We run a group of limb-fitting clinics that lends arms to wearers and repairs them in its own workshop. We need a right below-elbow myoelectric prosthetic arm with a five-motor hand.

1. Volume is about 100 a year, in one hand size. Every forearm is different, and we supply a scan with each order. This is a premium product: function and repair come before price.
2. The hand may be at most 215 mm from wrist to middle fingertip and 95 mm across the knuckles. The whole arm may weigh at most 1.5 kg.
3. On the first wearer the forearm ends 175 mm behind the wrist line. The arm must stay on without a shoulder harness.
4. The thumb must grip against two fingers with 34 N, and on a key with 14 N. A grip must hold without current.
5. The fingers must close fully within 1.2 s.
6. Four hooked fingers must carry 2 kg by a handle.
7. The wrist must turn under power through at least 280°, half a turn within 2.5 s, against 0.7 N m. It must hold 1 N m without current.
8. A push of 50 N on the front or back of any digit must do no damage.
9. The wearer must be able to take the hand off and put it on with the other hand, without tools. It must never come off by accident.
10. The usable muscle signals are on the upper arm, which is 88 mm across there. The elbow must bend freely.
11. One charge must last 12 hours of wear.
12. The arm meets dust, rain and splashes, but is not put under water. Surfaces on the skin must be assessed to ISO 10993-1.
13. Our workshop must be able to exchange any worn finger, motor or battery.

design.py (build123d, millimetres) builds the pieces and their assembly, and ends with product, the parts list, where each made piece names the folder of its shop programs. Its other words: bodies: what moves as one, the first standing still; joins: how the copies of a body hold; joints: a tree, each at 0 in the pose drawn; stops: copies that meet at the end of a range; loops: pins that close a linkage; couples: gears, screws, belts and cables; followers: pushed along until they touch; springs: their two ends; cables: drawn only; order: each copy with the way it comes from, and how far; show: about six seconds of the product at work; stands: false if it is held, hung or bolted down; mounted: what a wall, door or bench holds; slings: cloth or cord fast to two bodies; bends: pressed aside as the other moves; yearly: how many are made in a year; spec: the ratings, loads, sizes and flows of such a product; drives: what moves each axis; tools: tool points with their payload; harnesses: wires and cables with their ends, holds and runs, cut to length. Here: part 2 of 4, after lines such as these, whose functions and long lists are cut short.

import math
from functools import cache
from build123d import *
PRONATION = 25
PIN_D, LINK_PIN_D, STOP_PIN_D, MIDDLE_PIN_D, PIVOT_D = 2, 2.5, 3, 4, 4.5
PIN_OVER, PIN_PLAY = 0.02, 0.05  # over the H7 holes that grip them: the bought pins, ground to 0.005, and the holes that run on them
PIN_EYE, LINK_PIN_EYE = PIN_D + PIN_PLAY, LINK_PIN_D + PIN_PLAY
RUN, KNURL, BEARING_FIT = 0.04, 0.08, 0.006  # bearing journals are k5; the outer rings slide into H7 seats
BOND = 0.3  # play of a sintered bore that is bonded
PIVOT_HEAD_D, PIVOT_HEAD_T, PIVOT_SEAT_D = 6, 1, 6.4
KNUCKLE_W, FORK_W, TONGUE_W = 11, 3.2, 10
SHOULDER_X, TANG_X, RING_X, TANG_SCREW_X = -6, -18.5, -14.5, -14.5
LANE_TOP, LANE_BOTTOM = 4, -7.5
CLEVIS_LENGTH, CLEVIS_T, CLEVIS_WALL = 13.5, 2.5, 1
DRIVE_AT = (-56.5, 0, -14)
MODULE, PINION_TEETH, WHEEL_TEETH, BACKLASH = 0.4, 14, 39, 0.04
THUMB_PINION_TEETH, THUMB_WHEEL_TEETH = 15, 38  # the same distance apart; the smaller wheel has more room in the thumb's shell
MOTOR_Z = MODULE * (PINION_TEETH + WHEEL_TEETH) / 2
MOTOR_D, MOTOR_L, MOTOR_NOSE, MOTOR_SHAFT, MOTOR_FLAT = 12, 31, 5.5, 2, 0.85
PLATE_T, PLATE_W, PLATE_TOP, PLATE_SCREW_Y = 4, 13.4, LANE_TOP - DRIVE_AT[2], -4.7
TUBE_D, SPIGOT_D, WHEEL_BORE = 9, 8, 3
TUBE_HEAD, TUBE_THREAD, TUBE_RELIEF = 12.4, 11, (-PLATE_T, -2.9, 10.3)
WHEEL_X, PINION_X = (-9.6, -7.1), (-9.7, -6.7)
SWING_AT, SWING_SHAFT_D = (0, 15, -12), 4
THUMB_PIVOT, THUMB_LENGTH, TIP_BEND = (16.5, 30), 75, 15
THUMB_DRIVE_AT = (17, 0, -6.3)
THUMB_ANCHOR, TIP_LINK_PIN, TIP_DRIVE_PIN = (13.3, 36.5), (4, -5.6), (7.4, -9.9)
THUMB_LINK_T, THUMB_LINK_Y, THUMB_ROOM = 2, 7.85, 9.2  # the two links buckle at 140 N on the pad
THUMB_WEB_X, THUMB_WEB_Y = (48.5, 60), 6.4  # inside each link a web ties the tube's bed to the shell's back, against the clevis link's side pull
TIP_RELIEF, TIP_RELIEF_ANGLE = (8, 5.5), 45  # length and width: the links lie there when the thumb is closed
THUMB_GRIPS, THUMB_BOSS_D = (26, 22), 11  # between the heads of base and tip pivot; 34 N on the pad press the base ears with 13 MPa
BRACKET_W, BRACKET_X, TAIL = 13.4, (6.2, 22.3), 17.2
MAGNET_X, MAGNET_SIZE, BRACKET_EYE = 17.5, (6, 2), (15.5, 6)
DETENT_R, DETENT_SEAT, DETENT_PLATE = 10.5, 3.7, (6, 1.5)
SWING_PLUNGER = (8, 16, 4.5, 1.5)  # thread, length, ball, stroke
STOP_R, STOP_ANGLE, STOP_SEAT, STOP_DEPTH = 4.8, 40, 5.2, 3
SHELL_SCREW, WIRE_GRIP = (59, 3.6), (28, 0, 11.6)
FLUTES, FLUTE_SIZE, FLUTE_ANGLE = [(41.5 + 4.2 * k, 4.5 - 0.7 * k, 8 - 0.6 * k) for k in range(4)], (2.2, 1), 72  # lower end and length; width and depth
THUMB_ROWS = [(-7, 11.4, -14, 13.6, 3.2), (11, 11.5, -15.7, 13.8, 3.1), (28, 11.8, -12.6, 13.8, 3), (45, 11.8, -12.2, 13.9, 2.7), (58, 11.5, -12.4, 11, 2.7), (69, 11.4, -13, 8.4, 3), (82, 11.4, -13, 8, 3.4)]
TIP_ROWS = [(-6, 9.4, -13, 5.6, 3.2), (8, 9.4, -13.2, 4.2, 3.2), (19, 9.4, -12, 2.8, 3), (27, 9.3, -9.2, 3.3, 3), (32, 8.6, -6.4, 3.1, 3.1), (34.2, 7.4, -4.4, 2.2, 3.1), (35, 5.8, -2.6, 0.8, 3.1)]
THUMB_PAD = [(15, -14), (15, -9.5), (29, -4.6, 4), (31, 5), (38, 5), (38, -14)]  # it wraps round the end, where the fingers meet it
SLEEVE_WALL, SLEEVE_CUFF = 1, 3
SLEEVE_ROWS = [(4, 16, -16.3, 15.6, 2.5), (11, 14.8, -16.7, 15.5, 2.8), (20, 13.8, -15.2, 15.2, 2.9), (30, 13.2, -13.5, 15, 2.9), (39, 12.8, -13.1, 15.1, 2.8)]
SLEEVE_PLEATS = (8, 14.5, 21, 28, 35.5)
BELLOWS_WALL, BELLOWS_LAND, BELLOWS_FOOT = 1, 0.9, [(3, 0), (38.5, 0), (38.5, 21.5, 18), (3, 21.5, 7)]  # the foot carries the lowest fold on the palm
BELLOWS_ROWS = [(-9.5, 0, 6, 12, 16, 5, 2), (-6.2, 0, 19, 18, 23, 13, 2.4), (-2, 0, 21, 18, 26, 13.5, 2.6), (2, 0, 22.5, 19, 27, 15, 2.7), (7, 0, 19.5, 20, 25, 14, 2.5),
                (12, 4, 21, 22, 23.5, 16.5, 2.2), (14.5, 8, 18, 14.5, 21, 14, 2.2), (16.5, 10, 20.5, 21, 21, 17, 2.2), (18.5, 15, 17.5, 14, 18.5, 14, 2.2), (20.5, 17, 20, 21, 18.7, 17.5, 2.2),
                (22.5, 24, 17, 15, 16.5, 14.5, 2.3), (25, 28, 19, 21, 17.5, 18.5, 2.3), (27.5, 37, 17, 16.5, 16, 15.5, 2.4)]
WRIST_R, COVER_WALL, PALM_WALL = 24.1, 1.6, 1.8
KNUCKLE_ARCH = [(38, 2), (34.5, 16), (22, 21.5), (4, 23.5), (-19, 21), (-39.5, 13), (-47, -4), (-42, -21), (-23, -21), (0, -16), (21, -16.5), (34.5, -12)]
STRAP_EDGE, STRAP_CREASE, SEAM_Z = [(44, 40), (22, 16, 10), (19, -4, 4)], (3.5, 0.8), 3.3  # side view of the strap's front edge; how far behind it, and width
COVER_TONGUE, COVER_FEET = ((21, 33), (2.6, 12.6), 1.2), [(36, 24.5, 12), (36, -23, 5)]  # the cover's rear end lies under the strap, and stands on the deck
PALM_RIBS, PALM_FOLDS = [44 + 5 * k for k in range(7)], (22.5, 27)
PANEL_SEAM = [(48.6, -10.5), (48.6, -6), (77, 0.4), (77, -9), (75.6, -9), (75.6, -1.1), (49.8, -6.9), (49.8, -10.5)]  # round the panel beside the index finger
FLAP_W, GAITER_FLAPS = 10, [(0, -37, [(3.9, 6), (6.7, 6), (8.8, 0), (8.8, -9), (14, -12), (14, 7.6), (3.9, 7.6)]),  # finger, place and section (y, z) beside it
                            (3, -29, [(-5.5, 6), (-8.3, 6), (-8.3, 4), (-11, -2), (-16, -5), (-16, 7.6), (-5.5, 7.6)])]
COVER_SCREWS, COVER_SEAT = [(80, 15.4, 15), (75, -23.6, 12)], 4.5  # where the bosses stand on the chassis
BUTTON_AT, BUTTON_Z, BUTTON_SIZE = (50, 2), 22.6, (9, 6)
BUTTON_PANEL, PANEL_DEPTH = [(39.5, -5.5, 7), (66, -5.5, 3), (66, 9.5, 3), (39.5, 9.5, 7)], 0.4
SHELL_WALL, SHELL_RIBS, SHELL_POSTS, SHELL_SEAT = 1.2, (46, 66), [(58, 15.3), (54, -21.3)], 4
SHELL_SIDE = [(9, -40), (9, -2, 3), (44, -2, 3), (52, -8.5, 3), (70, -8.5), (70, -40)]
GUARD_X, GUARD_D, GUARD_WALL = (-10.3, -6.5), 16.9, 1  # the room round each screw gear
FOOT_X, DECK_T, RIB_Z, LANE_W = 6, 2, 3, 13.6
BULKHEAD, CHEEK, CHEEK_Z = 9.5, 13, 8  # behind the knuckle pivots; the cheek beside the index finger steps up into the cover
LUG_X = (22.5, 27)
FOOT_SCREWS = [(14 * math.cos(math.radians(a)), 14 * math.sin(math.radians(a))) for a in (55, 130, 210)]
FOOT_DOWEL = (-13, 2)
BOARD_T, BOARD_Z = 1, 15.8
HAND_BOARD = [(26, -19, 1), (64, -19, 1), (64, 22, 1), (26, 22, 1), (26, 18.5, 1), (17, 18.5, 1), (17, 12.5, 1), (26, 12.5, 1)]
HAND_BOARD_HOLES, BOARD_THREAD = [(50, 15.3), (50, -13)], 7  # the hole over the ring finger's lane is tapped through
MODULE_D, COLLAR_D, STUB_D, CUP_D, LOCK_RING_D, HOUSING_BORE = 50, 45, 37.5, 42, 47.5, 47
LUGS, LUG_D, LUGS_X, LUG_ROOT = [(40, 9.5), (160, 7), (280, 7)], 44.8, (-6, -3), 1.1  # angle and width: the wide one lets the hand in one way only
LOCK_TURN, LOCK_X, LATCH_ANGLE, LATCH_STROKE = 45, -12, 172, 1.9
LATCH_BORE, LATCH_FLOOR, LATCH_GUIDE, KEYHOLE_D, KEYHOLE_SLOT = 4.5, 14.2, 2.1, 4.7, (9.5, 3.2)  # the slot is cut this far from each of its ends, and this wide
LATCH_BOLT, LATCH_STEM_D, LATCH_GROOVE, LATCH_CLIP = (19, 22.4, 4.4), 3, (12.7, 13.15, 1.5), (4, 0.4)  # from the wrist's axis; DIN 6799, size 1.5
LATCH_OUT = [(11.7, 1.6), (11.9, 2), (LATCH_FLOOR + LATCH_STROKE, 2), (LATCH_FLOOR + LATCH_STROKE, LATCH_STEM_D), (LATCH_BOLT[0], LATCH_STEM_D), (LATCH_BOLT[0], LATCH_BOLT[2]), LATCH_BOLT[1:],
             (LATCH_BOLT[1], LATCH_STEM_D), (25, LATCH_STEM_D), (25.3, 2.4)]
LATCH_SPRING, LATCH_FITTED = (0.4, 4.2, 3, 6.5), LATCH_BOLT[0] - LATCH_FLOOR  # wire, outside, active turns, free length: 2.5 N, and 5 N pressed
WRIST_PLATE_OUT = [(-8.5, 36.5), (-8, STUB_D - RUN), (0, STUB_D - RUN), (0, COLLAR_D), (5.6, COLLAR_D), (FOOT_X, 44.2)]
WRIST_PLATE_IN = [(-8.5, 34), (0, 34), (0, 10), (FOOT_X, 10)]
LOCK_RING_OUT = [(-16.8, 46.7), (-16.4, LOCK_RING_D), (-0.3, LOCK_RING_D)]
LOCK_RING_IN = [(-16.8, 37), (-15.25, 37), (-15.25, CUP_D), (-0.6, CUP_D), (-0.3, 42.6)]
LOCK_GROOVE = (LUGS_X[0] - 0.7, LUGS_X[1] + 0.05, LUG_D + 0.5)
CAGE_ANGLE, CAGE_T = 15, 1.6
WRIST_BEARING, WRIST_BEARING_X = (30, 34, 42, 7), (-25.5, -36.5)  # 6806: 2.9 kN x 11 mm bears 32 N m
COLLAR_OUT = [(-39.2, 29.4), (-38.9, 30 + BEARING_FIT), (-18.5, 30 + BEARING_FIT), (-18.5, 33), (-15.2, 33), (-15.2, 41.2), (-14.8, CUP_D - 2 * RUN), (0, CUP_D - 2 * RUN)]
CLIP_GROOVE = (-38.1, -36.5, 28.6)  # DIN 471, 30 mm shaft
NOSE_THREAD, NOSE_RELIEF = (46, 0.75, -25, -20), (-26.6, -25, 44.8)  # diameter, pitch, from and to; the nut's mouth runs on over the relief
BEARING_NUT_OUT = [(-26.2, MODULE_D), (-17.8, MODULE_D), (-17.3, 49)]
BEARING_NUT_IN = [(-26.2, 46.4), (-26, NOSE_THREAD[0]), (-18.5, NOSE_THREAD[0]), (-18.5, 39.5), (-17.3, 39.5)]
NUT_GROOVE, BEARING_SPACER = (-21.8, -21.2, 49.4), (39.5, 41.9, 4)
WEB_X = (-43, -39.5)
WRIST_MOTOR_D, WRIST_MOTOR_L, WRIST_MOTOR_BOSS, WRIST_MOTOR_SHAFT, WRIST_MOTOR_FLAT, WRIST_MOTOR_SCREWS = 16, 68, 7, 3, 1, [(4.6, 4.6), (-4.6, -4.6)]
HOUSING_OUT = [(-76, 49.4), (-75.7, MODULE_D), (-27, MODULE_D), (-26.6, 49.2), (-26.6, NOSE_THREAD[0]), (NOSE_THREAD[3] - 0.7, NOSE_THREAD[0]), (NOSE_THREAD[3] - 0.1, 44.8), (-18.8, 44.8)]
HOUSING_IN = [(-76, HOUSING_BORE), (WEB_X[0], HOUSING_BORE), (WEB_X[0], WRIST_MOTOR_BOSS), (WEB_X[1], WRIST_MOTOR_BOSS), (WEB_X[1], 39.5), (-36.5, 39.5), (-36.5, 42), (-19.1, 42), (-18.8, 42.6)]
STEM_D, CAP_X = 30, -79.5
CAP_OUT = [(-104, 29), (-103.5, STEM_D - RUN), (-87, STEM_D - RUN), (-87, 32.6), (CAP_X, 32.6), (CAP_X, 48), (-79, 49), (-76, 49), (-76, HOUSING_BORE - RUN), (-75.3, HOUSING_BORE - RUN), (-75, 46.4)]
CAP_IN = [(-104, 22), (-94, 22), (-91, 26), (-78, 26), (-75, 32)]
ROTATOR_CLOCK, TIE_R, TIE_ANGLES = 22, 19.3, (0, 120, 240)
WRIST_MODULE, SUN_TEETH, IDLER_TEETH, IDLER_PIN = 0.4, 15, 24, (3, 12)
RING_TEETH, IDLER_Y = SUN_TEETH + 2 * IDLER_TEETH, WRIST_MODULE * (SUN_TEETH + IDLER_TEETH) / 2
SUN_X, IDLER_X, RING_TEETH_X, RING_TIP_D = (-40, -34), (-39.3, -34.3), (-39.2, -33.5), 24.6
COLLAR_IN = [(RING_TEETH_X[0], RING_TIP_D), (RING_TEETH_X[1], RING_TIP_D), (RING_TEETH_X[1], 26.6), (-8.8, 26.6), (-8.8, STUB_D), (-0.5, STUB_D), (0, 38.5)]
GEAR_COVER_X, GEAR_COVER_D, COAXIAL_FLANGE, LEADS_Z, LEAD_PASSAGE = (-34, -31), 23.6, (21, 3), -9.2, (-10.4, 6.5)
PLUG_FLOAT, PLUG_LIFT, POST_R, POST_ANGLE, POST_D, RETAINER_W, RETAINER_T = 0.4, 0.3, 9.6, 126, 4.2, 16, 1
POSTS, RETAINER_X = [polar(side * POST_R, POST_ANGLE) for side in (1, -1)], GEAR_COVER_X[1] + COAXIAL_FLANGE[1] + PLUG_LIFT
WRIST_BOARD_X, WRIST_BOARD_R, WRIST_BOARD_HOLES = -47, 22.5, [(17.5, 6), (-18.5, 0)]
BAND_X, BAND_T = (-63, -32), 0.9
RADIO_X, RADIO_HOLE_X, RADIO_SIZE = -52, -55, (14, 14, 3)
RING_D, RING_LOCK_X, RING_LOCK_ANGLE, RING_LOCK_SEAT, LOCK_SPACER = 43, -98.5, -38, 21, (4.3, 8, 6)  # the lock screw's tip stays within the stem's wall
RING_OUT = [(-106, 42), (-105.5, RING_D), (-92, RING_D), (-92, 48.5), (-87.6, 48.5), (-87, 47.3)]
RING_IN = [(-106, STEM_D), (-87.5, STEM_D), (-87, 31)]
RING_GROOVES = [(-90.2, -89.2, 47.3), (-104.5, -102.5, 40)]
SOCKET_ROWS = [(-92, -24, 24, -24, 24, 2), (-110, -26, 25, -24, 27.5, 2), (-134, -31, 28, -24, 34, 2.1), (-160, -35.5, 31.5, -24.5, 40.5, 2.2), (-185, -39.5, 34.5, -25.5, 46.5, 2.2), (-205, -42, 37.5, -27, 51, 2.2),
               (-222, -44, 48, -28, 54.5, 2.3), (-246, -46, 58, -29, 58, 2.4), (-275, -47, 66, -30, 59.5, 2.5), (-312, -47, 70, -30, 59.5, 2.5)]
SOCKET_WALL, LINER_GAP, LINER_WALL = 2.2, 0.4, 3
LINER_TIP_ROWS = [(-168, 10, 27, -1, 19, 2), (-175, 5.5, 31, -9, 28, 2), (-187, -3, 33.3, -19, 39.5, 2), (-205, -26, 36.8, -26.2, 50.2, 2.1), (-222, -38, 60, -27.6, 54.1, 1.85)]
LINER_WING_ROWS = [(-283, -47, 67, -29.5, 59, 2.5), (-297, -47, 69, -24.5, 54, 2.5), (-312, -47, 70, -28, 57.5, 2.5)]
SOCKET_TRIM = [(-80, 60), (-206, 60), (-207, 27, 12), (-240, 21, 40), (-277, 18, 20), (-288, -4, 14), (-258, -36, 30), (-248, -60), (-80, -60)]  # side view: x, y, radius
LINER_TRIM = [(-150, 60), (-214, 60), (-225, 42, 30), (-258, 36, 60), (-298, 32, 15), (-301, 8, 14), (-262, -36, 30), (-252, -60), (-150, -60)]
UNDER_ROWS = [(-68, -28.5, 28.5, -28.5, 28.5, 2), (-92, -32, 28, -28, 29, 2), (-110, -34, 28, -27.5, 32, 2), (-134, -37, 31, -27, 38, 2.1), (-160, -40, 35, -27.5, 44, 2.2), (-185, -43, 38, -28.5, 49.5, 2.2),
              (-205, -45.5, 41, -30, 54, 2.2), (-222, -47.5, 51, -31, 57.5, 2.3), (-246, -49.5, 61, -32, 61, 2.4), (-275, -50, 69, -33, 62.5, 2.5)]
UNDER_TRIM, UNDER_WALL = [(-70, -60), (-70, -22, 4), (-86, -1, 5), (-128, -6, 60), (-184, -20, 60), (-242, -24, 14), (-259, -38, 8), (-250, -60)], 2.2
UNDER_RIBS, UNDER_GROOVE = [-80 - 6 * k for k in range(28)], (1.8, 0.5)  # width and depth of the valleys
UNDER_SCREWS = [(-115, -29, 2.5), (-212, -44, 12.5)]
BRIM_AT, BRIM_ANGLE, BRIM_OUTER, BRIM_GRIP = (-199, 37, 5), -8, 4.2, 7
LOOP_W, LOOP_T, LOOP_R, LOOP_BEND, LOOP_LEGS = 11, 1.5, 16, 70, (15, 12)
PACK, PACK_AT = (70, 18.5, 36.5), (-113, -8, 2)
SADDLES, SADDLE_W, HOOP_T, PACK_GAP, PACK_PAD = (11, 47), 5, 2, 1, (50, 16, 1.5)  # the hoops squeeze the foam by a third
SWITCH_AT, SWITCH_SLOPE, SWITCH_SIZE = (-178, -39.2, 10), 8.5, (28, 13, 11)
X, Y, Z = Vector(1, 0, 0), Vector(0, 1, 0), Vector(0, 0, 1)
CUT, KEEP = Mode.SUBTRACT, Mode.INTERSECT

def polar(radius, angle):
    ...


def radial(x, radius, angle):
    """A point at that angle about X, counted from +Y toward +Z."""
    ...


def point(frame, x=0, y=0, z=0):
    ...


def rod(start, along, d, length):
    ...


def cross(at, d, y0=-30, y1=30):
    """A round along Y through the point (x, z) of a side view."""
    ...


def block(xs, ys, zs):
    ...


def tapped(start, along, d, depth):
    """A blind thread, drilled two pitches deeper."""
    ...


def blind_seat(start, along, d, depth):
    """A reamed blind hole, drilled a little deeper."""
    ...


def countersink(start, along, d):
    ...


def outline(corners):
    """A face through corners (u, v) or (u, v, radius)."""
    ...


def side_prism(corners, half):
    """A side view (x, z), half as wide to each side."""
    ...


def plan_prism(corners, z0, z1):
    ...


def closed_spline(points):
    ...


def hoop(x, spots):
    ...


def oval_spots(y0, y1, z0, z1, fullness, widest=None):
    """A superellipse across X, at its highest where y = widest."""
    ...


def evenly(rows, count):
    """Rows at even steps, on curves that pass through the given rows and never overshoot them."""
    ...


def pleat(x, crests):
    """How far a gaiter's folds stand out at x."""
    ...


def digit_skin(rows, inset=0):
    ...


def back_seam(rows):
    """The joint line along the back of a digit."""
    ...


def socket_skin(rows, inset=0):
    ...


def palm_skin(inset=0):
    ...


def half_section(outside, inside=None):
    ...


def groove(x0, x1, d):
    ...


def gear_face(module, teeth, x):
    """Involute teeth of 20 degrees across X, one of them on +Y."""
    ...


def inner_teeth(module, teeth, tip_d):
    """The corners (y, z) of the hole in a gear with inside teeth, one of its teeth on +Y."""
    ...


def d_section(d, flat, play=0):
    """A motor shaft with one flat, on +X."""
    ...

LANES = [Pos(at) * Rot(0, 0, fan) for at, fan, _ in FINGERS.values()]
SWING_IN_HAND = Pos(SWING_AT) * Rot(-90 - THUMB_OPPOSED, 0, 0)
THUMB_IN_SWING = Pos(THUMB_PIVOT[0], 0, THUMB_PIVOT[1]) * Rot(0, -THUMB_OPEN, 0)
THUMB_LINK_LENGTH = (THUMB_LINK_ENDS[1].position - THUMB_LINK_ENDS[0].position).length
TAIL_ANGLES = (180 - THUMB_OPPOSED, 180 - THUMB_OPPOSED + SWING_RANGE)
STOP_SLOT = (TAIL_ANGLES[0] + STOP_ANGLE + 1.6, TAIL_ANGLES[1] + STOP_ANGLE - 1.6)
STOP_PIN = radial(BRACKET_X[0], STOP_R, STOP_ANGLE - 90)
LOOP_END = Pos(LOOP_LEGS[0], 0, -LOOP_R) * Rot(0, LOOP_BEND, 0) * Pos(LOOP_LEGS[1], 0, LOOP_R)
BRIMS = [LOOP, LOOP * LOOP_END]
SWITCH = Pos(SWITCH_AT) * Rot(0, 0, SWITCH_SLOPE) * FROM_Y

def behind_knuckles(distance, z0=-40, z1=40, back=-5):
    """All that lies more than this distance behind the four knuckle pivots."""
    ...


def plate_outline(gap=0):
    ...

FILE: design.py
def drive_plate():
    with BuildPart() as plate:
        with BuildSketch(Plane.YZ):
            add(plate_outline())
            Circle(TUBE_THREAD / 2, mode=CUT)
            with Locations((0, MOTOR_Z)):
                Circle(MOTOR_NOSE / 2, mode=CUT)  # M5.5 x 0.5 for the motor's nose
        extrude(amount=-PLATE_T)
    return plate.part


def make_motor_plate():
    with BuildPart() as plate:
        add(drive_plate())
        add(tapped((-PLATE_T / 2, PLATE_SCREW_Y, PLATE_TOP), -Z, 2, 4.8), mode=CUT)
    return plate.part


def make_thumb_motor_plate():
    return drive_plate()


def spur_gear(module, teeth, xs, bore):
    with BuildPart() as gear:
        extrude(gear_face(module, teeth, xs[0]), xs[1] - xs[0], dir=X)
        extrude(Plane.YZ.offset(xs[0]) * bore, xs[1] - xs[0], dir=X, mode=CUT)
    return gear.part


def make_motor_pinion():
    return spur_gear(MODULE, PINION_TEETH, PINION_X, d_section(MOTOR_SHAFT, MOTOR_FLAT, RUN))


def make_screw_gear():
    return spur_gear(MODULE, WHEEL_TEETH, WHEEL_X, Face(Wire.make_circle(WHEEL_BORE / 2)))


def make_thumb_motor_pinion():
    return spur_gear(MODULE, THUMB_PINION_TEETH, PINION_X, d_section(MOTOR_SHAFT, MOTOR_FLAT, RUN))


def make_thumb_screw_gear():
    return spur_gear(MODULE, THUMB_WHEEL_TEETH, WHEEL_X, Face(Wire.make_circle(WHEEL_BORE / 2)))


def make_digit_motor():
    with BuildPart() as motor:
        revolve(half_section([(-3.5, MOTOR_NOSE), (0, MOTOR_NOSE), (0, MOTOR_D), (MOTOR_L - 5, MOTOR_D), (MOTOR_L - 5, 11.6), (MOTOR_L, 11.6)], [(-3.5, 2.1), (1, 2.1), (1, 10.2), (25, 10.2), (25, 0), (MOTOR_L, 0)]), Axis.X)
    return motor.part


def make_digit_rotor():
    with BuildPart() as rotor:
        revolve(half_section([(PINION_X[0], MOTOR_SHAFT), (1.1, MOTOR_SHAFT), (1.1, 10), (24.9, 10)]), Axis.X)
        add(block(PINION_X, (MOTOR_FLAT, 2), (-2, 2)), mode=CUT)
    return rotor.part


# ---------------------------------------------------------------- thumb

def make_thumb_bracket():
    back, front = BRACKET_X
    with BuildPart() as bracket:
        with BuildSketch(Plane.XZ):
            add(outline([(back, 1.2 - TAIL, 0.5), (13.5, -TAIL), (front, -TAIL, 0.5), (front, 6, 4), (18.4, 13, 6), (21, 32.4, 4), (13.5, 40.6, 2.6), (10.1, 37.2, 2.4), (10.1, 9, 4), (back, 3.8, 1)]))
        extrude(amount=BRACKET_W / 2, both=True)
        add([cross(THUMB_PIVOT, PIVOT_D), cross(THUMB_ANCHOR, PIN_D), cross(BRACKET_EYE, 4)], mode=CUT)
        add([rod((back, 0, 0), X, SWING_SHAFT_D + PIN_PLAY, 20), blind_seat(STOP_PIN, X, STOP_PIN_D, STOP_SEAT)], mode=CUT)
        add(rod((back, 0, -DETENT_R), X, SWING_PLUNGER[0], 20), mode=CUT)
        add(rod((MAGNET_X, 0, -TAIL), Z, MAGNET_SIZE[0] + 0.1, MAGNET_SIZE[1]), mode=CUT)
    return bracket.part


@cache
def thumb_body():
    x, _, z = THUMB_DRIVE_AT
    with BuildPart() as flutes:  # a grip on both shoulders
        with BuildSketch(Plane.XZ):
            for *foot, length in FLUTES:
                with Locations(Vector(foot) + Vector(polar(length / 2, FLUTE_ANGLE))):
                    SlotOverall(length, FLUTE_SIZE[0], rotation=FLUTE_ANGLE)
        extrude(amount=14, both=True)
        add(digit_skin(THUMB_ROWS, FLUTE_SIZE[1]), mode=CUT)
    with BuildPart() as forks:  # at both ends, with the way of the two links between them
        add(side_prism([(-8, 19), (7, 19), (7, 8.8), (69.4, -2.2), (69.4, 12), (83, 12), (83, -18), (65, -18), (65, -7.6), (7, 2.5), (7, -19), (-8, -19)], THUMB_ROOM))
        add(block(THUMB_WEB_X, (-THUMB_WEB_Y, THUMB_WEB_Y), (-20, 20)), mode=CUT)
    with BuildPart() as thumb:
        add(digit_skin(THUMB_ROWS))
        with BuildSketch(Plane.XZ):
            add(outline([(-2, -6.1), (6, -9), (6, -17), (62, -17), (64, -10, 4), (71, -6.4, 6), (THUMB_LENGTH + 1.5, -5), (THUMB_LENGTH + 2, 4.8), (62, 11.6), (50, 18), (6, 18), (6, 9), (-2, 6.1)]))
            Circle(6.5)
            with Locations((THUMB_LENGTH, 0)):
                Circle(5.3)
        extrude(amount=14, both=True, mode=KEEP)
        add(cross((0, 0), THUMB_BOSS_D, -THUMB_GRIPS[0] / 2, THUMB_GRIPS[0] / 2))
        add(forks.part, mode=CUT)
        add(plan_prism([(63, -3.5, 3), (72, -3.5), (72, 3.5), (63, 3.5, 3)], -3, 14), mode=CUT)
        # the drive's bed
        add([rod((6, 0, z), X, 16.8, 4.7), rod((6, 0, z), X, TUBE_HEAD + 0.3, 7), rod((6, 0, z + MOTOR_Z), X, 8.4, 4.7)], mode=CUT)
        add([rod((x, 0, z + MOTOR_Z), X, MOTOR_D + 0.5, MOTOR_L + 0.5), rod((x, 0, z), X, TUBE_D + 0.2, 52)], mode=CUT)
        with BuildSketch(Plane.YZ.offset(x + 0.1)):
            with Locations((0, z)):
                add(plate_outline(0.1))
        extrude(amount=-PLATE_T - 0.2, mode=CUT)
        add(block((60, 70), (-3, 3), (-15, z)), mode=CUT)
        add(side_prism([(5, 18), (24, 18), (26, 12.7), (49, 12.6, 6), (55.5, 9.3, 4), (55.5, 2.5), (5, 2.5)], 2.2), mode=CUT)  # the motor's wires
        add(Pos(WIRE_GRIP) * (block((-1.5, 1.5), (-2.5, 2.5), (-1, 1.4)) - block((-2, 2), (-1, 1), (-2, 1))))
        end, seat = (THUMB_LENGTH, 0), THUMB_GRIPS[1] / 2
        add([cross((0, 0), PIVOT_D), cross(end, PIVOT_D), cross(end, PIVOT_SEAT_D, seat), cross(end, PIVOT_SEAT_D, y1=-seat)], mode=CUT)
        add(flutes.part, mode=CUT)
    return thumb.part


def make_thumb_outer_shell():
    with BuildPart() as shell:
        add(thumb_body())
        add(block((-10, 90), (-20, 0), (-20, 20)), mode=KEEP)
        add(cross(SHELL_SCREW, 1.7, -8, 0), mode=CUT)
    return shell.part


def make_thumb_inner_shell():
    with BuildPart() as shell:
        add(thumb_body())
        add(block((-10, 90), (0, 20), (-20, 20)), mode=KEEP)
        add([cross(SHELL_SCREW, 2.5), cross(SHELL_SCREW, 4.6, 3)], mode=CUT)
    return shell.part


def thumb_tip_skin():
    return digit_skin(evenly(TIP_ROWS, 22))


def make_thumb_tip():
    with BuildPart() as tip:
        add(thumb_tip_skin())
        with BuildSketch(Plane.XZ):
            add(outline([(0, 4.6), (6, 7), (38, 7), (38, -14), (13, -14), (5, -13, 3), (0.6, -6.6), (-3.2, -3.2)]))
            Circle(4.7)
        extrude(amount=12, both=True, mode=KEEP)
        for side in (1, -1):  # room for the links round the hub
            with BuildSketch(Plane.XZ.offset(side * BRACKET_W / 2)):
                Circle(9.8)
                with Locations(Vector(TIP_LINK_PIN) - Vector(polar(TIP_RELIEF[0] / 2, TIP_RELIEF_ANGLE))):
                    SlotCenterToCenter(*TIP_RELIEF, rotation=TIP_RELIEF_ANGLE)
                Circle(3.15, mode=CUT)
            extrude(amount=side * 5, mode=CUT)
        add([cross((0, 0), 9, THUMB_ROOM - 0.25), cross((0, 0), 9, y1=0.25 - THUMB_ROOM)], mode=CUT)
        add(side_prism([(-2, -5.5), (10.2, -7.2), (10.2, -15), (-2, -15)], CLEVIS_T / 2 + 0.25), mode=CUT)
        add(block((-1, 3.6), (-2.6, 2.6), (-15, -6.4)), mode=CUT)
        add([cross((0, 0), PIVOT_D), cross(TIP_LINK_PIN, PIN_EYE), cross(TIP_DRIVE_PIN, LINK_PIN_EYE)], mode=CUT)
        add([side_prism(THUMB_PAD, 12), back_seam(TIP_ROWS[1:-2])], mode=CUT)
        add([cross(at, 2.4, *ys) for at in ((12, 0.5), (25, -0.5)) for ys in ((7, 12), (-12, -7))], mode=CUT)
    return tip.part


def make_thumb_pad():
    with BuildPart() as pad:
        add(thumb_tip_skin())
        add(side_prism(THUMB_PAD, 12), mode=KEEP)
    return pad.part


def swing_arc(radius, angles):
    """An arc about the swing axis, in the wrist plate's face."""
    return Edge.make_three_point_arc(*(Vector(SWING_AT[1:]) + Vector(polar(radius, a)) for a in (angles[0], sum(angles) / 2, angles[1])))


def make_detent_plate():
    width, thickness = DETENT_PLATE
    track = swing_arc(DETENT_R, TAIL_ANGLES)
    with BuildPart() as plate:
        with BuildSketch():
            SlotArc(track, width)
            with Locations(track @ 0, track @ 1):
                Circle(DETENT_SEAT / 2, mode=CUT)
        extrude(amount=thickness)
    return plate.part


def make_thumb_link():
    with BuildPart() as link:
        with BuildSketch():
            with Locations((THUMB_LINK_LENGTH / 2, 0)):
                SlotCenterToCenter(THUMB_LINK_LENGTH, 4.5)
            for x, d in ((0, PIN_EYE), (THUMB_LINK_LENGTH, PIN_D)):
                with Locations((x, 0)):
                    Circle(d / 2, mode=CUT)
        extrude(amount=THUMB_LINK_T)
    return link.part


# ---------------------------------------------------------------- palm

def make_chassis():
    top = lambda k: LANES[k].position.Z + LANE_TOP + DECK_T
    with BuildPart() as chassis:
        # bulkhead, with a thicker cheek at each side
        extrude(Face(hoop(70, KNUCKLE_ARCH)), 26, dir=X)
        add(behind_knuckles(BULKHEAD, z0=RIB_Z) - block((70, 100), (30, 60), (0, CHEEK_Z)), mode=CUT)
        add(behind_knuckles(CHEEK), mode=CUT)
        # deck, stepped with the arch of the knuckles
        add(plan_prism([(LUG_X[0], -16), (24, -29, 3), (30, -34.4, 3), (76, -42), (96, -45), (96, -16)], RIB_Z, top(3)))
        add(plan_prism([(LUG_X[0], -16), (30, -18.6), (70, -26.4), (96, -30), (96, 32), (76, 32), (38, 29.5, 3), (LUG_X[0], 21, 1)], RIB_Z, top(0)))
        add(plan_prism([(27, -2.5, 1), (96, -8), (96, 18.4), (76, 18.4), (27, 15.5, 1)], RIB_Z, top(1)))
        add(behind_knuckles(-SHOULDER_X), mode=KEEP)
        # foot on the wrist plate, and the lug for the thumb's shaft
        add(plan_prism([(FOOT_X, -16), (27, -16, 1), (27, -9, 1), (FOOT_X, -9)], -11, top(0)))
        add(plan_prism([(FOOT_X, -13), (14, -13, 1), (14, 12, 1), (FOOT_X, 12)], 7.5, top(1)))
        add(plan_prism([(LUG_X[0], 10, 1), (LUG_X[1], 10, 1), (LUG_X[1], 20, 1), (LUG_X[0], 20, 1)], -16.5, top(0)))
        add([rod((x, y, top(0)), Z, 5, BOARD_Z - top(0)) for x, y in HAND_BOARD_HOLES])
        for lane in LANES:
            add(lane * plan_prism([(-67.5, -LANE_W / 2, 3.3), (-CHEEK, -LANE_W / 2, 2.2), (-CHEEK, LANE_W / 2, 2.2), (-67.5, LANE_W / 2, 3.3)], -9, LANE_TOP), mode=CUT)
            add(lane * block((-16, 0), (-KNUCKLE_W / 2 - 0.03, KNUCKLE_W / 2 + 0.03), (-30, LANE_TOP)), mode=CUT)
            add(lane * block((-24, 8), (-14, 12) if lane is LANES[-1] else (-11, 13 if lane is LANES[0] else 11), (-40, LANE_BOTTOM)), mode=CUT)
            add(lane * plan_prism([(-40, -4, 3.3), (-19.5, -4, 3.3), (-19.5, 4, 3.3), (-40, 4, 3.3)], 0, 20), mode=CUT)  # window for the motor's wires
            plate_screw = point(lane, DRIVE_AT[0] - PLATE_T / 2, PLATE_SCREW_Y, LANE_TOP + DECK_T)
            add([rod(plate_screw, -Z, 2.4, DECK_T + 0.2), countersink(plate_screw, -Z, 4.5), rod(plate_screw, Z, 5, 10)], mode=CUT)
            add(rod(point(lane, TANG_SCREW_X, 0, LANE_TOP), Z, 3.4, DECK_T), mode=CUT)
        add([tapped((x, y, BOARD_Z), -Z, 2, BOARD_THREAD) for x, y in HAND_BOARD_HOLES], mode=CUT)
        add([tapped(at, -Z, 2, 4.8) for at in COVER_SCREWS], mode=CUT)
        add([tapped((x, y, RIB_Z), Z, 2, 4.8) for x, y in SHELL_POSTS], mode=CUT)
        add([tapped((FOOT_X, y, z), X, 3, 5.6) for y, z in FOOT_SCREWS], mode=CUT)
        add([blind_seat((FOOT_X, *FOOT_DOWEL), X, PIN_D, 3.4), rod((LUG_X[0], *SWING_AT[1:]), X, SWING_SHAFT_D, 5)], mode=CUT)
    return chassis.part


def cover_side(gap):
    """The side view of the back cover, larger by this gap."""
    return side_prism([*((x - 1.5 * gap, z - gap * (z < 0), *radius) for x, z, *radius in STRAP_EDGE), (45, -4 - gap, 10), (72, SEAM_Z - gap, 10), (100, SEAM_Z - gap), (100, 40)], 60)


def make_back_cover():
    xs, ys, thickness = COVER_TONGUE
    with BuildPart() as tongue:
        add(block(xs, ys, (15, 30)))
        add(palm_skin(0.8), mode=KEEP)
        add(palm_skin(PALM_WALL + 0.1 + thickness), mode=CUT)
        add(block((0, 40), (-20, 20), (10, 35)) - cover_side(0) - palm_skin(PALM_WALL + 0.1), mode=CUT)
    with BuildPart() as cover:
        add(palm_skin())
        add(palm_skin(COVER_WALL) - [rod(at, Z, 5.6, 14) for at in COVER_SCREWS] - [rod(at, Z, 3.6, 20) for at in COVER_FEET], mode=CUT)
        add(cover_side(0), mode=KEEP)
        add(behind_knuckles(BULKHEAD + 0.25), mode=KEEP)
        add(LANES[0] * block((-CHEEK - 0.25, 0), (0, 20), (-20, CHEEK_Z + 0.3 - LANES[0].position.Z)), mode=CUT)
        add(plan_prism(BUTTON_PANEL, 20, 30) - palm_skin(PANEL_DEPTH), mode=CUT)
        add(tongue.part)
        for x, y, z in COVER_SCREWS:
            add([rod((x, y, z), Z, 2.4, 14), rod((x, y, z + COVER_SEAT), Z, 4.1, 14)], mode=CUT)
        with BuildSketch(Plane.XY.offset(20)):
            with Locations(BUTTON_AT):
                Ellipse(*BUTTON_SIZE)
        extrude(amount=8, mode=CUT)
    return cover.part


def make_program_button():
    with BuildPart() as button:
        with BuildSketch():
            Ellipse(*BUTTON_SIZE)
        extrude(amount=2.2)
        add(rod((0, 0, 0), -Z, 3, 3.4))  # stem on the board's switch
    return button.part


def index_guard(gap=0):
    """The cup between the index finger's gear and the thumb."""
    wall = GUARD_WALL + gap
    return LANES[0] * Pos(DRIVE_AT) * rod((GUARD_X[0] - wall, 0, 0), X, GUARD_D + 2 * wall, 12 + 2 * wall)


def make_palm_shell():
    """It backs the gaiter, covers the screw gears and hands the grip's pressure on to the drive tubes"""
    drives, (back, front) = [lane * Pos(DRIVE_AT) for lane in LANES], GUARD_X
    trough = lambda x0, x1, d: rod((x0, 0, 0), X, d, x1 - x0) + block((x0, x1), (-d / 2, d / 2), (0, 20))
    with BuildPart() as hollow:
        add(palm_skin(PALM_WALL + 0.1 + SHELL_WALL))
        add([block((x - 1, x + 1), (-60, 60), (-40, -9)) for x in SHELL_RIBS], mode=CUT)
        add([rod((x, y, RIB_Z), -Z, 6, 40) for x, y in SHELL_POSTS], mode=CUT)
        add(drives[0] * block((back, 7), (-3, 0), (-20, -8)), mode=CUT)
    with BuildPart() as shell:
        add(palm_skin(PALM_WALL + 0.1))
        add(hollow.part, mode=CUT)
        add(plan_prism([(0, 0), (LUG_X[1] + 0.5, 0, 6), (LUG_X[1] + 0.5, 25), (36, 25), (36, 50), (0, 50)], -40, 10), mode=CUT)  # the thumb's way
        add(index_guard())
        add(side_prism(SHELL_SIDE, 60) + [rod((x, y, RIB_Z), -Z, 7, 20) for x, y in SHELL_POSTS], mode=KEEP)
        add(drives[0] * block((back - 2, 2), (-12, 4.5), (-2, 12)), mode=CUT)
        for drive in drives:
            for (x0, x1), d in ((GUARD_X, GUARD_D), ((front, 0.9), PLATE_W + 0.8), ((0, 45), TUBE_D + 0.3)):
                add(drive * trough(x0, x1, d), mode=CUT)
            add(drive * Pos(0, 0, MOTOR_Z) * trough(0, MOTOR_L + 6, MOTOR_D + 0.6), mode=CUT)
        for x, y in SHELL_POSTS:
            add([rod((x, y, RIB_Z), -Z, 2.4, 40), rod((x, y, RIB_Z - SHELL_SEAT), -Z, 4.1, 40)], mode=CUT)
    return shell.part


def gaiter_flaps():
    """They hook over both edges of the deck, and the cover keeps them there."""
    return [LANES[k] * Solid.extrude(Plane.YZ.offset(x) * outline(section), X * FLAP_W) for k, x, section in GAITER_FLAPS]


def thumb_opening():
    """In the bracket's frame, for both of its positions."""
    return [rod((20, 0, -2), Z, 29, 18), Rot(57, 0, 0) * plan_prism([(7, -11, 6), (37, -11, 10), (37, 11, 10), (7, 11, 6)], 0, 22), block((FOOT_X + 0.05, 15), (-7.2, 7.2), (-6, 6))]


def gaiter_form():
    """The palm gaiter before it is hollowed."""
    behind, width = STRAP_CREASE
    crease = lambda back: [(x - back, z, *radius * (z > 0)) for x, z, *radius in STRAP_EDGE]
    with BuildPart() as folds:
        for radius in PALM_FOLDS:
            add(rod((THUMB_PIVOT[0], SWING_AT[1], -9), -Z, 2 * radius + 1.6, 30) - rod((THUMB_PIVOT[0], SWING_AT[1], -9), -Z, 2 * radius - 1.6, 30))
        add(block((-20, 8), (-60, 60), (-50, 0)), mode=CUT)
    with BuildPart() as grooves:
        add([Pos(x, 0, 0) * Rot(0, 0, -4) * block((-0.7, 0.7), (-60, 60), (-40, -7)) for x in PALM_RIBS])
        add(rod((THUMB_PIVOT[0], SWING_AT[1], 0), -Z, 2 * PALM_FOLDS[-1] + 7, 50), mode=CUT)
        add(block((0, 90), (33, 60), (-40, 0)), mode=CUT)
        add([folds.part, side_prism(PANEL_SEAM, 60) & block((0, 90), (34.5, 60), (-40, 10))])
        add(side_prism(crease(behind) + crease(behind + width)[::-1], 60) & block((0, 50), (-60, 60), (2, 30)))
        add(palm_skin(0.8), mode=CUT)
    with BuildPart() as form:
        add(palm_skin())
        add(behind_knuckles(-RING_X, back=0.3), mode=KEEP)
        add(cover_side(0.25), mode=CUT)
        add(grooves.part, mode=CUT)
        add([SWING_IN_HAND * cut for cut in thumb_opening()], mode=CUT)
        add([flap & palm_skin(PALM_WALL + 0.1) for flap in gaiter_flaps()])
    return form.part


def gaiter_room():
    with BuildPart() as room:
        add(palm_skin(PALM_WALL))
        add(rod((-1, 0, 0), X, 70, FOOT_X + 1), mode=CUT)
        add(rod((0, 0, 0), X, COLLAR_D - 1.2, FOOT_X))  # the strap is stretched by 3% over the wrist plate
        add(gaiter_flaps(), mode=CUT)
        add(index_guard(0.1))
    return room.part

def make_palm_gaiter():
    with BuildPart() as gaiter:  # the gaiter is moulded in three pieces: palm, bellows and sleeve
        add(gaiter_form())
        add(gaiter_room(), mode=CUT)
    return gaiter.part


def bellows_body(wall=0):
    """The inside follows every fold at this distance."""
    end, half, z0, z1, fullness = SLEEVE_ROWS[0]
    rings = [[point(Pos(THUMB_PIVOT[0], 0, height) * Rot(0, tilt - 90, 0), 0, y, z) for y, z in oval_spots(-side, palm, -front, rear, n, 0)] for height, tilt, side, palm, front, rear, n in BELLOWS_ROWS]
    cuff = lambda lap: [[point(THUMB_IN_SWING, x, y, z) for y, z in oval_spots(-half - lap, half + lap, z0 - lap, z1 + lap, fullness)] for x in (end - SLEEVE_CUFF, end)]
    folds = []
    for below, ring, above in zip(rings, rings[1:], rings[2:] + cuff(BELLOWS_WALL)):
        folds.append([])
        for k, at in enumerate(ring):
            along = ring[(k + 1) % len(ring)] - ring[k - 1]
            first, second = along.cross(at - below[k]).normalized(), along.cross(above[k] - at).normalized()
            folds[-1].append(at - (first + second) * wall / (1 + first.dot(second)))
    foot = [at + Z * 2 * wall for at in rings[0]]
    rings = [foot, *folds, *cuff(BELLOWS_WALL - wall)]
    for n in (10, 8, 6) if wall else (11, 9, 7):  # a land blunts the tip of each deep fold
        legs = [(at, (below - at).normalized(), (above - at).normalized()) for below, at, above in zip(*rings[n - 1:n + 2])]
        rings[n:n + 1] = [[at + ways[side] * BELLOWS_LAND / (ways[0] - ways[1]).length for at, *ways in legs] for side in (0, 1)]
    return Solid.make_loft([closed_spline(ring) for ring in rings], ruled=True)


def bellows_form():
    with BuildPart() as form:
        add(bellows_body())
        add(SWING_IN_HAND.inverse() * palm_skin(-BELLOWS_WALL) & plan_prism(BELLOWS_FOOT, 4, 16))
        add(SWING_IN_HAND.inverse() * palm_skin(-0.02), mode=CUT)
    return form.part


def bellows_room():
    """It leaves a flange round the gaiter's opening, which is bonded there."""
    with BuildPart() as room:
        add(bellows_body(BELLOWS_WALL))
        add(SWING_IN_HAND.inverse() * palm_skin(-BELLOWS_WALL) - thumb_opening() - Rot(57, 0, 0) * block((FOOT_X - 0.3, 15), (-9, 9), (0, 22)), mode=CUT)
    return room.part


def make_thumb_bellows():
    with BuildPart() as bellows:
        add(bellows_form())
        add(bellows_room(), mode=CUT)
    return bellows.part


def sleeve_form():
    rows = [(x, half + (rise := pleat(x, SLEEVE_PLEATS)), z0 - rise * (x / SLEEVE_ROWS[-1][0]) ** 2, z1 + rise, n) for x, half, z0, z1, n in evenly(SLEEVE_ROWS, 27)]
    with BuildPart() as form:
        add(digit_skin(rows))
        extrude(form.faces().sort_by(Axis.X)[0], SLEEVE_CUFF)
    return form.part


def sleeve_room(past=0):
    with BuildPart() as room:
        add(digit_skin(SLEEVE_ROWS, SLEEVE_WALL))
        extrude(room.faces().sort_by(Axis.X)[0], SLEEVE_CUFF)
        extrude(room.faces().sort_by(Axis.X)[-1], past + 1)
    return room.part


def make_thumb_sleeve():
    with BuildPart() as sleeve:
        add(sleeve_form())
        add(sleeve_room(), mode=CUT)
    return sleeve.part


def make_hand_board():
    with BuildPart() as board:
        with BuildSketch():
            add(outline(HAND_BOARD))
            with Locations(*HAND_BOARD_HOLES):
                Circle(1.1, mode=CUT)
        extrude(amount=BOARD_T)
    return board.part


# ---------------------------------------------------------------- wrist module

def make_wrist_plate():
    swing = Vector(FOOT_X, *SWING_AT[1:])
    with BuildPart() as plate:
        revolve(half_section(WRIST_PLATE_OUT, WRIST_PLATE_IN), Axis.X)
        add([rod((FOOT_X, y, z), -X, 3.4, FOOT_X) for y, z in FOOT_SCREWS], mode=CUT)
        add([blind_seat(swing, -X, SWING_SHAFT_D + PIN_PLAY, 3.2), rod((FOOT_X, *FOOT_DOWEL), -X, PIN_EYE, FOOT_X)], mode=CUT)
        with BuildSketch(Plane.YZ.offset(FOOT_X)):  # the detent plate's pocket
            SlotArc(swing_arc(DETENT_R, TAIL_ANGLES), DETENT_PLATE[0] + 0.1)
        extrude(amount=-DETENT_PLATE[1], mode=CUT)
        with BuildSketch(Plane.YZ.offset(FOOT_X)):  # the ends of this slot stop the thumb's swing
            SlotArc(swing_arc(STOP_R, STOP_SLOT), STOP_PIN_D + 0.3)
        extrude(amount=-STOP_DEPTH, mode=CUT)
        with BuildSketch(Plane.YZ.offset(LUGS_X[0])) as lugs:
            for angle, width in LUGS:
                Rectangle(LUG_D, width, rotation=angle, align=(Align.MIN, Align.CENTER))
            Circle(LUG_D / 2, mode=KEEP)
            Circle((STUB_D - RUN) / 2)
            fillet([v for v in lugs.vertices() if math.hypot(v.X, v.Y) < STUB_D / 2 and abs(v.Y) > 1], LUG_ROOT)
            Circle(WRIST_PLATE_IN[0][1] / 2, mode=CUT)
        extrude(amount=LUGS_X[1] - LUGS_X[0])
    return plate.part


def make_wrist_collar():
    with BuildPart() as collar:
        revolve(half_section(COLLAR_OUT, COLLAR_IN), Axis.X)
        add(groove(*CLIP_GROOVE), mode=CUT)
        with BuildSketch(Plane.YZ):
            for angle, width in LUGS:
                half = (width + 2 * RUN) / 2
                flank = math.sqrt((STUB_D / 2) ** 2 - half ** 2) + 0.8 * LUG_ROOT
                add(outline([(flank - 2, -half - 2), (flank, -half), (CUP_D, -half), (CUP_D, half), (flank, half), (flank - 2, half + 2)]).rotate(Axis.Z, angle))
        extrude(amount=LUGS_X[0] - 0.3, mode=CUT)
        with BuildSketch(Plane.YZ.offset(RING_TEETH_X[0])):
            add(outline(inner_teeth(WRIST_MODULE, RING_TEETH, RING_TIP_D)).rotate(Axis.Z, ROTATOR_CLOCK + PRONATION))
        extrude(amount=RING_TEETH_X[1] - RING_TEETH_X[0], mode=CUT)
        add([rod(radial(LOCK_X, radius, LATCH_ANGLE), radial(0, 1, LATCH_ANGLE), d, 12) for radius, d in ((10, LATCH_GUIDE), (LATCH_FLOOR, LATCH_BORE))], mode=CUT)
    return collar.part


def make_lock_ring():
    back, front, d = LOCK_GROOVE
    with BuildPart() as ring:
        revolve(half_section(LOCK_RING_OUT, LOCK_RING_IN), Axis.X)
        add(rod((back, 0, 0), X, d, front - back), mode=CUT)
        with BuildSketch(Plane.YZ) as gates:
            for angle, width in LUGS:
                Rectangle(d, width + 1.6, rotation=angle - LOCK_TURN, align=(Align.MIN, Align.CENTER))
            Circle(d / 2 - 0.05, mode=KEEP)
            fillet([v for v in gates.vertices() if math.hypot(v.X, v.Y) > CUP_D / 2], LUG_ROOT)
        extrude(amount=front - 1, mode=CUT)
        for angle, toward in ((LATCH_ANGLE, 1), (LATCH_ANGLE - LOCK_TURN, -1)):
            with BuildSketch(Plane(radial(LOCK_X, 15, angle), x_dir=X, z_dir=radial(0, 1, angle))):
                with Locations((0, toward * KEYHOLE_SLOT[0] / 2)):
                    SlotCenterToCenter(*KEYHOLE_SLOT, rotation=90)
            extrude(amount=10, mode=CUT)
        add(rod(radial(LOCK_X, 15, LATCH_ANGLE), radial(0, 1, LATCH_ANGLE), KEYHOLE_D, 10), mode=CUT)
    return ring.part


def make_latch_button():
    with BuildPart() as button:
        revolve(half_section(LATCH_OUT), Axis.X)
        add(groove(*LATCH_GROOVE), mode=CUT)
    return button.part


def make_latch_spring():
    wire, outside, _, _ = LATCH_SPRING
    return make_ring(outside - 2 * wire, outside, LATCH_FITTED)


def make_collar_cage():
    """Its four bars are the lock ring's grip."""
    xs, bore = (LOCK_RING_OUT[1][0], LOCK_RING_OUT[-1][0]), LOCK_RING_D + BOND
    with BuildPart() as cage:
        add(rod((-2.8, 0, 0), X, 60, 3))
        add([Rot(CAGE_ANGLE + 90 * k, 0, 0) * block((-17, -1), (0, 30), (-4.2, 4.2)) for k in range(4)])
        revolve(half_section([(x, bore + 2 * CAGE_T) for x in xs], [(x, bore) for x in xs]), Axis.X, mode=KEEP)
    return cage.part


def make_bearing_nut():
    with BuildPart() as nut:
        revolve(half_section(BEARING_NUT_OUT, BEARING_NUT_IN), Axis.X)
        add(groove(*NUT_GROOVE), mode=CUT)
    return nut.part


def make_bearing_spacer():
    bore, outside, width = BEARING_SPACER
    with BuildPart() as spacer:
        revolve(half_section([(0, outside), (width, outside)], [(0, bore), (width, bore)]), Axis.X)
    return spacer.part


def make_wrist_housing():
    back, front = WEB_X
    with BuildPart() as housing:
        revolve(half_section(HOUSING_OUT, HOUSING_IN), Axis.X)
        add(groove(*NOSE_RELIEF), mode=CUT)
        add([rod(radial(back, TIE_R, a), X, 3, WRIST_BEARING_X[1] - back) for a in TIE_ANGLES], mode=CUT)
        add([rod((back, y, 0), X, IDLER_PIN[0], front - back) for y in (IDLER_Y, -IDLER_Y)], mode=CUT)
        for at in WRIST_MOTOR_SCREWS:
            add([rod((back, *at), X, 2.2, front - back), countersink((front, *at), -X, 4.5)], mode=CUT)
        add(rod((back, 0, LEAD_PASSAGE[0]), X, LEAD_PASSAGE[1], front - back), mode=CUT)
        add([rod((back, *at), X, 2, front - back) for at in POSTS + [(y, z) for z, y in WRIST_BOARD_HOLES]], mode=CUT)
        add(rod(radial(RADIO_HOLE_X, 20, -ROTATOR_CLOCK), radial(0, 1, -ROTATOR_CLOCK), 6.5, 8), mode=CUT)
    return housing.part


def make_wrist_stem():
    with BuildPart() as stem:
        revolve(half_section(CAP_OUT, CAP_IN), Axis.X)
        add([rod(radial(CAP_X, TIE_R, a), X, 3.4, 5) for a in TIE_ANGLES], mode=CUT)
        angle = RING_LOCK_ANGLE - ROTATOR_CLOCK
        add(rod(radial(RING_LOCK_X, 9, angle), radial(0, 1, angle), 4, 8), mode=CUT)
    return stem.part


def make_wrist_idler():
    return spur_gear(WRIST_MODULE, IDLER_TEETH, IDLER_X, Face(Wire.make_circle((IDLER_PIN[0] + PIN_PLAY) / 2)))


def make_wrist_pinion():
    return spur_gear(WRIST_MODULE, SUN_TEETH, SUN_X, d_section(WRIST_MOTOR_SHAFT, WRIST_MOTOR_FLAT, RUN))


def make_wrist_motor():
    """Gearbox 25, motor 26, brake and encoder 17 long."""
    x = WEB_X[0]
    with BuildPart() as motor:
        add([rod((x, 0, 0), -X, WRIST_MOTOR_D, WRIST_MOTOR_L), rod((x, 0, 0), X, WRIST_MOTOR_BOSS - 0.02, 2)])
        add(rod((x - 8, 0, 0), X, WRIST_MOTOR_SHAFT + 0.08, 12), mode=CUT)
        add([rod((x, *at), -X, 2, 3.5) for at in WRIST_MOTOR_SCREWS], mode=CUT)
    return motor.part


def make_wrist_motor_shaft():
    back, front = SUN_X
    with BuildPart() as shaft:
        add(rod((front, 0, 0), -X, WRIST_MOTOR_SHAFT, front - WEB_X[0] + 7.9))
        add(block((back, front), (WRIST_MOTOR_FLAT, 2), (-2, 2)), mode=CUT)
    return shaft.part


def make_gear_cover():
    """The idlers' pins centre it. It keeps the idlers on, carries the coaxial plug, and leads its wires past the teeth."""
    back, front = GEAR_COVER_X
    with BuildPart() as cover:
        add(rod((WEB_X[1], 0, 0), X, GEAR_COVER_D, RETAINER_X - WEB_X[1]))
        with BuildSketch(Plane.YZ.offset(front)):
            Circle(COAXIAL_FLANGE[0] / 2 + PLUG_FLOAT)
            with Locations(*POSTS):
                Circle(POST_D / 2, mode=CUT)
        extrude(amount=4, mode=CUT)
        add([rod((WEB_X[1], *at), X, 2.4, 14) for at in POSTS], mode=CUT)
        add([block((WEB_X[1], back), (-15, 15), (-5.8, 5.8)), rod((back, 0, 0), X, 8, 4)], mode=CUT)
        add([rod((back, y, 0), X, IDLER_PIN[0] + PIN_PLAY, front - back) for y in (IDLER_Y, -IDLER_Y)], mode=CUT)
        with BuildSketch(Plane.YZ.offset(front)):
            with Locations((0, LEADS_Z + 0.2)):
                SlotOverall(7.4, 3.2)
        extrude(amount=WEB_X[1] - front, mode=CUT)
    return cover.part


def make_coaxial_plug():
    back, (flange, thickness) = GEAR_COVER_X[1], COAXIAL_FLANGE
    with BuildPart() as plug:
        revolve(half_section([(back, flange), (back + thickness, flange), (back + thickness, 8), (-1.5, 8), (-1, 7)]), Axis.X)
        with BuildSketch(Plane.YZ.offset(back)):
            with PolarLocations(POST_R + 1, 2, POST_ANGLE):
                SlotCenterToCenter(2, POST_D + 2 * PLUG_FLOAT)
        extrude(amount=thickness, mode=CUT)
    return plug.part


def make_plug_retainer():
    with BuildPart() as retainer:
        with BuildSketch():
            Circle(GEAR_COVER_D / 2)
            Rectangle(GEAR_COVER_D + 2, RETAINER_W, mode=KEEP)
            Circle(4.8, mode=CUT)
            with Locations((POST_R, 0), (-POST_R, 0)):
                Circle(1.1, mode=CUT)
        extrude(amount=RETAINER_T)
    return retainer.part


def make_coaxial_socket():
    with BuildPart() as socket:
        revolve(half_section([(-12, 13), (0, 13), (0, 10 - RUN), (5, 10 - RUN)], [(-12, 9), (-11.5, 8.1), (-0.8, 8.1), (-0.8, 0), (5, 0)]), Axis.X)
    return socket.part


def make_wrist_board():
    with BuildPart() as board:
        with BuildSketch():
            Circle(WRIST_BOARD_R)
            Circle(WRIST_MOTOR_D / 2 + 0.6, mode=CUT)
            with Locations((LEADS_Z, 0)):
                SlotOverall(7, 6, mode=CUT)
            for angle in TIE_ANGLES:
                with Locations(polar(TIE_R + 2, 90 + angle)):
                    SlotCenterToCenter(4, 4, rotation=90 + angle, mode=CUT)
            with Locations(*WRIST_BOARD_HOLES):
                Circle(1.1, mode=CUT)
        extrude(amount=BOARD_T)
    return board.part


def make_white_band():
    with BuildPart() as band:
        revolve(half_section([(x, MODULE_D + 2 * BAND_T + 0.1) for x in BAND_X], [(x, MODULE_D + BOND) for x in BAND_X]), Axis.X)
        add(rod((RADIO_HOLE_X, 20, 0), Y, 6.5, 8), mode=CUT)
    return band.part


def make_receiver_case():
    length, width, height = RADIO_SIZE
    with BuildPart() as case:
        add(side_prism([(-length / 2 - 1.2, -2), (length / 2 + 1, -2), (length / 2 + 1, 2), (3, 2), (3, height + 2.4, 0.8), (-length / 2 - 1.2, height + 2.4, 0.8)], width / 2 + 1.6))
        add(block((-length / 2 - 0.1, length), (-width / 2 - 0.2, width / 2 + 0.2), (1, height + 1.3)), mode=CUT)
        add(rod((-20, 0, -MODULE_D / 2 - BAND_T), X, MODULE_D + 2 * BAND_T + 0.1, 40), mode=CUT)
        add(rod((RADIO_HOLE_X - RADIO_X, 0, 1), -Z, 6.5, 5), mode=CUT)
        add(block((-length / 2, 1.8), (-width / 2 - 0.6, width / 2 + 0.6), (height + 2.1, height + 3)), mode=CUT)  # sunk panel
    return case.part


def make_radio_module():
    length, width, height = RADIO_SIZE
    with BuildPart() as module:
        add(block((-length / 2, length / 2), (-width / 2, width / 2), (0, 1)))
        add(block((0.5 - length / 2, 2.5), (1 - width / 2, width / 2 - 1), (1, height)))
    return module.part


# ---------------------------------------------------------------- socket

def make_lamination_ring():
    with BuildPart() as ring:
        revolve(half_section(RING_OUT, RING_IN), Axis.X)
        add([groove(*g) for g in RING_GROOVES], mode=CUT)
        for radius, d in ((12, 4.1), (RING_LOCK_SEAT, 8.5)):  # the screw draws the stem tight against the bore
            add(rod(radial(RING_LOCK_X, radius, RING_LOCK_ANGLE), radial(0, 1, RING_LOCK_ANGLE), d, 12), mode=CUT)
    return ring.part


def pack_body(gap=0, length=PACK[0], pads=0):
    with BuildPart() as pack:
        with BuildSketch(Plane.YZ):
            SlotOverall(PACK[2] + 2 * gap, PACK[1] + 2 * (gap + pads), rotation=90)
        extrude(amount=-length)
    return pack.part


def make_battery_pack():
    return pack_body()


def make_battery_pad():
    length, width, thickness = PACK_PAD
    with BuildPart() as pad:
        with BuildSketch():
            RectangleRounded(length, width, 2)
        extrude(amount=thickness)
    return pad.part


def make_outer_socket():
    x, y, z = PACK_AT
    length, width, _ = SWITCH_SIZE
    with BuildPart() as room:
        add(socket_skin(SOCKET_ROWS, SOCKET_WALL))
        add(block((RING_OUT[0][0], -80), (-40, 40), (-40, 40)), mode=CUT)
        add([block((x - at - SADDLE_W, x - at), (-60, y), (-60, 70)) for at in SADDLES], mode=CUT)  # the battery's saddles and hoops
        add([Pos(x - at, y, z) * pack_body(HOOP_T + 0.2, SADDLE_W, PACK_GAP - 0.2) for at in SADDLES], mode=CUT)
        add(block((x, x + 3), (-60, y - 2), (z - 8, z + 8)), mode=CUT)  # its front stop
        add([rod(at, Y, 7, 10) for at in UNDER_SCREWS], mode=CUT)
    with BuildPart() as socket:
        add(socket_skin(SOCKET_ROWS))
        add(plan_prism(SOCKET_TRIM, -50, 80), mode=KEEP)
        add([rod(at, Y, 6.6, 4) for at in UNDER_SCREWS])
        add(room.part, mode=CUT)
        add(Pos(x + 0.2, y, z) * pack_body(0.2, PACK[0] + 2, PACK_GAP - 0.2), mode=CUT)
        add(rod((-91, 0, 0), -X, RING_D + BOND, 15.5), mode=CUT)
        with BuildSketch(Plane(radial(RING_LOCK_X, 12, RING_LOCK_ANGLE + 12), x_dir=X, z_dir=radial(0, 1, RING_LOCK_ANGLE + 12))):
            SlotOverall(28, 6.5, rotation=90)
        extrude(amount=20, mode=CUT)
        add(rod(radial(RING_LOCK_X, 12, RING_LOCK_ANGLE), radial(0, 1, RING_LOCK_ANGLE), LOCK_SPACER[1] + 0.6, 20), mode=CUT)
        for brim in BRIMS:
            add(brim * rod((0, 0, 0), -Z, 11, BRIM_OUTER))
            add([brim * rod((0, 0, 0), Z, 14, 4), brim * rod((0, 0, 1), -Z, 5.3, 10)], mode=CUT)
        add(SWITCH * block((-length / 2 - 3, length / 2 + 3), (-width / 2 - 2.5, width / 2 + 2.5), (-3.6, 0)))
        add(SWITCH * block((-length / 2 - 0.15, length / 2 + 0.15), (-width / 2 - 0.15, width / 2 + 0.15), (-8, 2)), mode=CUT)
        add([rod(at, Y, 2.3, 8.5) for at in UNDER_SCREWS], mode=CUT)
    return socket.part


def make_inner_socket():
    rows, inset = LINER_TIP_ROWS + SOCKET_ROWS[-3:-1] + LINER_WING_ROWS, SOCKET_WALL + LINER_GAP
    with BuildPart() as liner:
        add(socket_skin(rows, inset))
        add(plan_prism(LINER_TRIM, -50, 80), mode=KEEP)
        add(Pos(PACK_AT) * Pos(-PACK[0] - 0.2, 0, 0) * plan_prism([(0, 1), (0, 16), (-9, 16), (-9, 3), (-2.5, 1)], 3, 11))  # the battery's rear stop
        add(socket_skin([(x - max(0, LINER_WALL - k), *rest) for k, (x, *rest) in enumerate(rows)], inset + LINER_WALL), mode=CUT)
        for brim in BRIMS:
            add(brim * rod((0, 0, -BRIM_OUTER), -Z, 11, BRIM_GRIP - BRIM_OUTER))
            add([brim * block((-6, 6), (-20, 6), (-BRIM_OUTER, 3)), brim * rod((0, 0, -BRIM_GRIP), -Z, 10.5, 4), brim * rod((0, 0, 0), -Z, 5.3, 10)], mode=CUT)
    return liner.part


def make_under_shell():
    length, width, _ = SWITCH_SIZE
    with BuildPart() as valleys:
        with Locations(*[(x, 0, 0) for x in UNDER_RIBS]):
            Box(UNDER_GROOVE[0], 160, 160)
        add(socket_skin(UNDER_ROWS, UNDER_GROOVE[1]), mode=CUT)
    with BuildPart() as shell:
        add(socket_skin(UNDER_ROWS))
        add(plan_prism(UNDER_TRIM, -50, 80), mode=KEEP)
        add(valleys.part, mode=CUT)
        add(socket_skin(UNDER_ROWS, UNDER_WALL) - [rod(at, -Y, 9, 8) for at in UNDER_SCREWS], mode=CUT)
        for x, y, z in UNDER_SCREWS:
            add([rod((x, y + 2, z), -Y, 3.2, 12), rod((x, y - 1.6, z), -Y, 6.2, 10), rod((x, y, z), Y, 8, 3)], mode=CUT)
        with BuildSketch(Plane(SWITCH).offset(-3)):
            RectangleRounded(length + 8, width + 7, 1.5)
        extrude(amount=12, mode=CUT)
    return shell.part


def make_strap_loop():
    first, second = LOOP_LEGS
    with BuildPart() as loop:
        add([block((0, first), (-LOOP_W / 2, LOOP_W / 2), (0, LOOP_T)), LOOP_END * block((-second, 0), (-LOOP_W / 2, LOOP_W / 2), (0, LOOP_T))])
        with BuildSketch(Plane.YZ.offset(first)):
            Rectangle(LOOP_W, LOOP_T, align=(Align.CENTER, Align.MIN))
        revolve(axis=Axis((first, 0, -LOOP_R), Y), revolution_arc=LOOP_BEND)
        for end in (Location(), LOOP_END):
            add(end * rod((0, 0, 0), Z, LOOP_W, LOOP_T))
            add(end * rod((0, 0, 0), Z, 5.2, LOOP_T), mode=CUT)
    return loop.part


def make_brim_screw():
    with BuildPart() as screw:
        add([rod((0, 0, 0), -Z, 10, 1), rod((0, 0, 0), Z, 4, 6)])
        with Locations((0, 0, -1)):
            Box(7, 1, 1.2, mode=CUT)
    return screw.part


def make_brim_post():
    with BuildPart() as post:
        Cylinder(5.2, 1.6, align=(Align.CENTER, Align.CENTER, Align.MIN))
        fillet(post.edges().sort_by(Axis.Z)[-1], 1.2)
        add(rod((0, 0, 0), -Z, 5, 8))
        add(rod((0, 0, -1), -Z, 4, 7), mode=CUT)
    return post.part
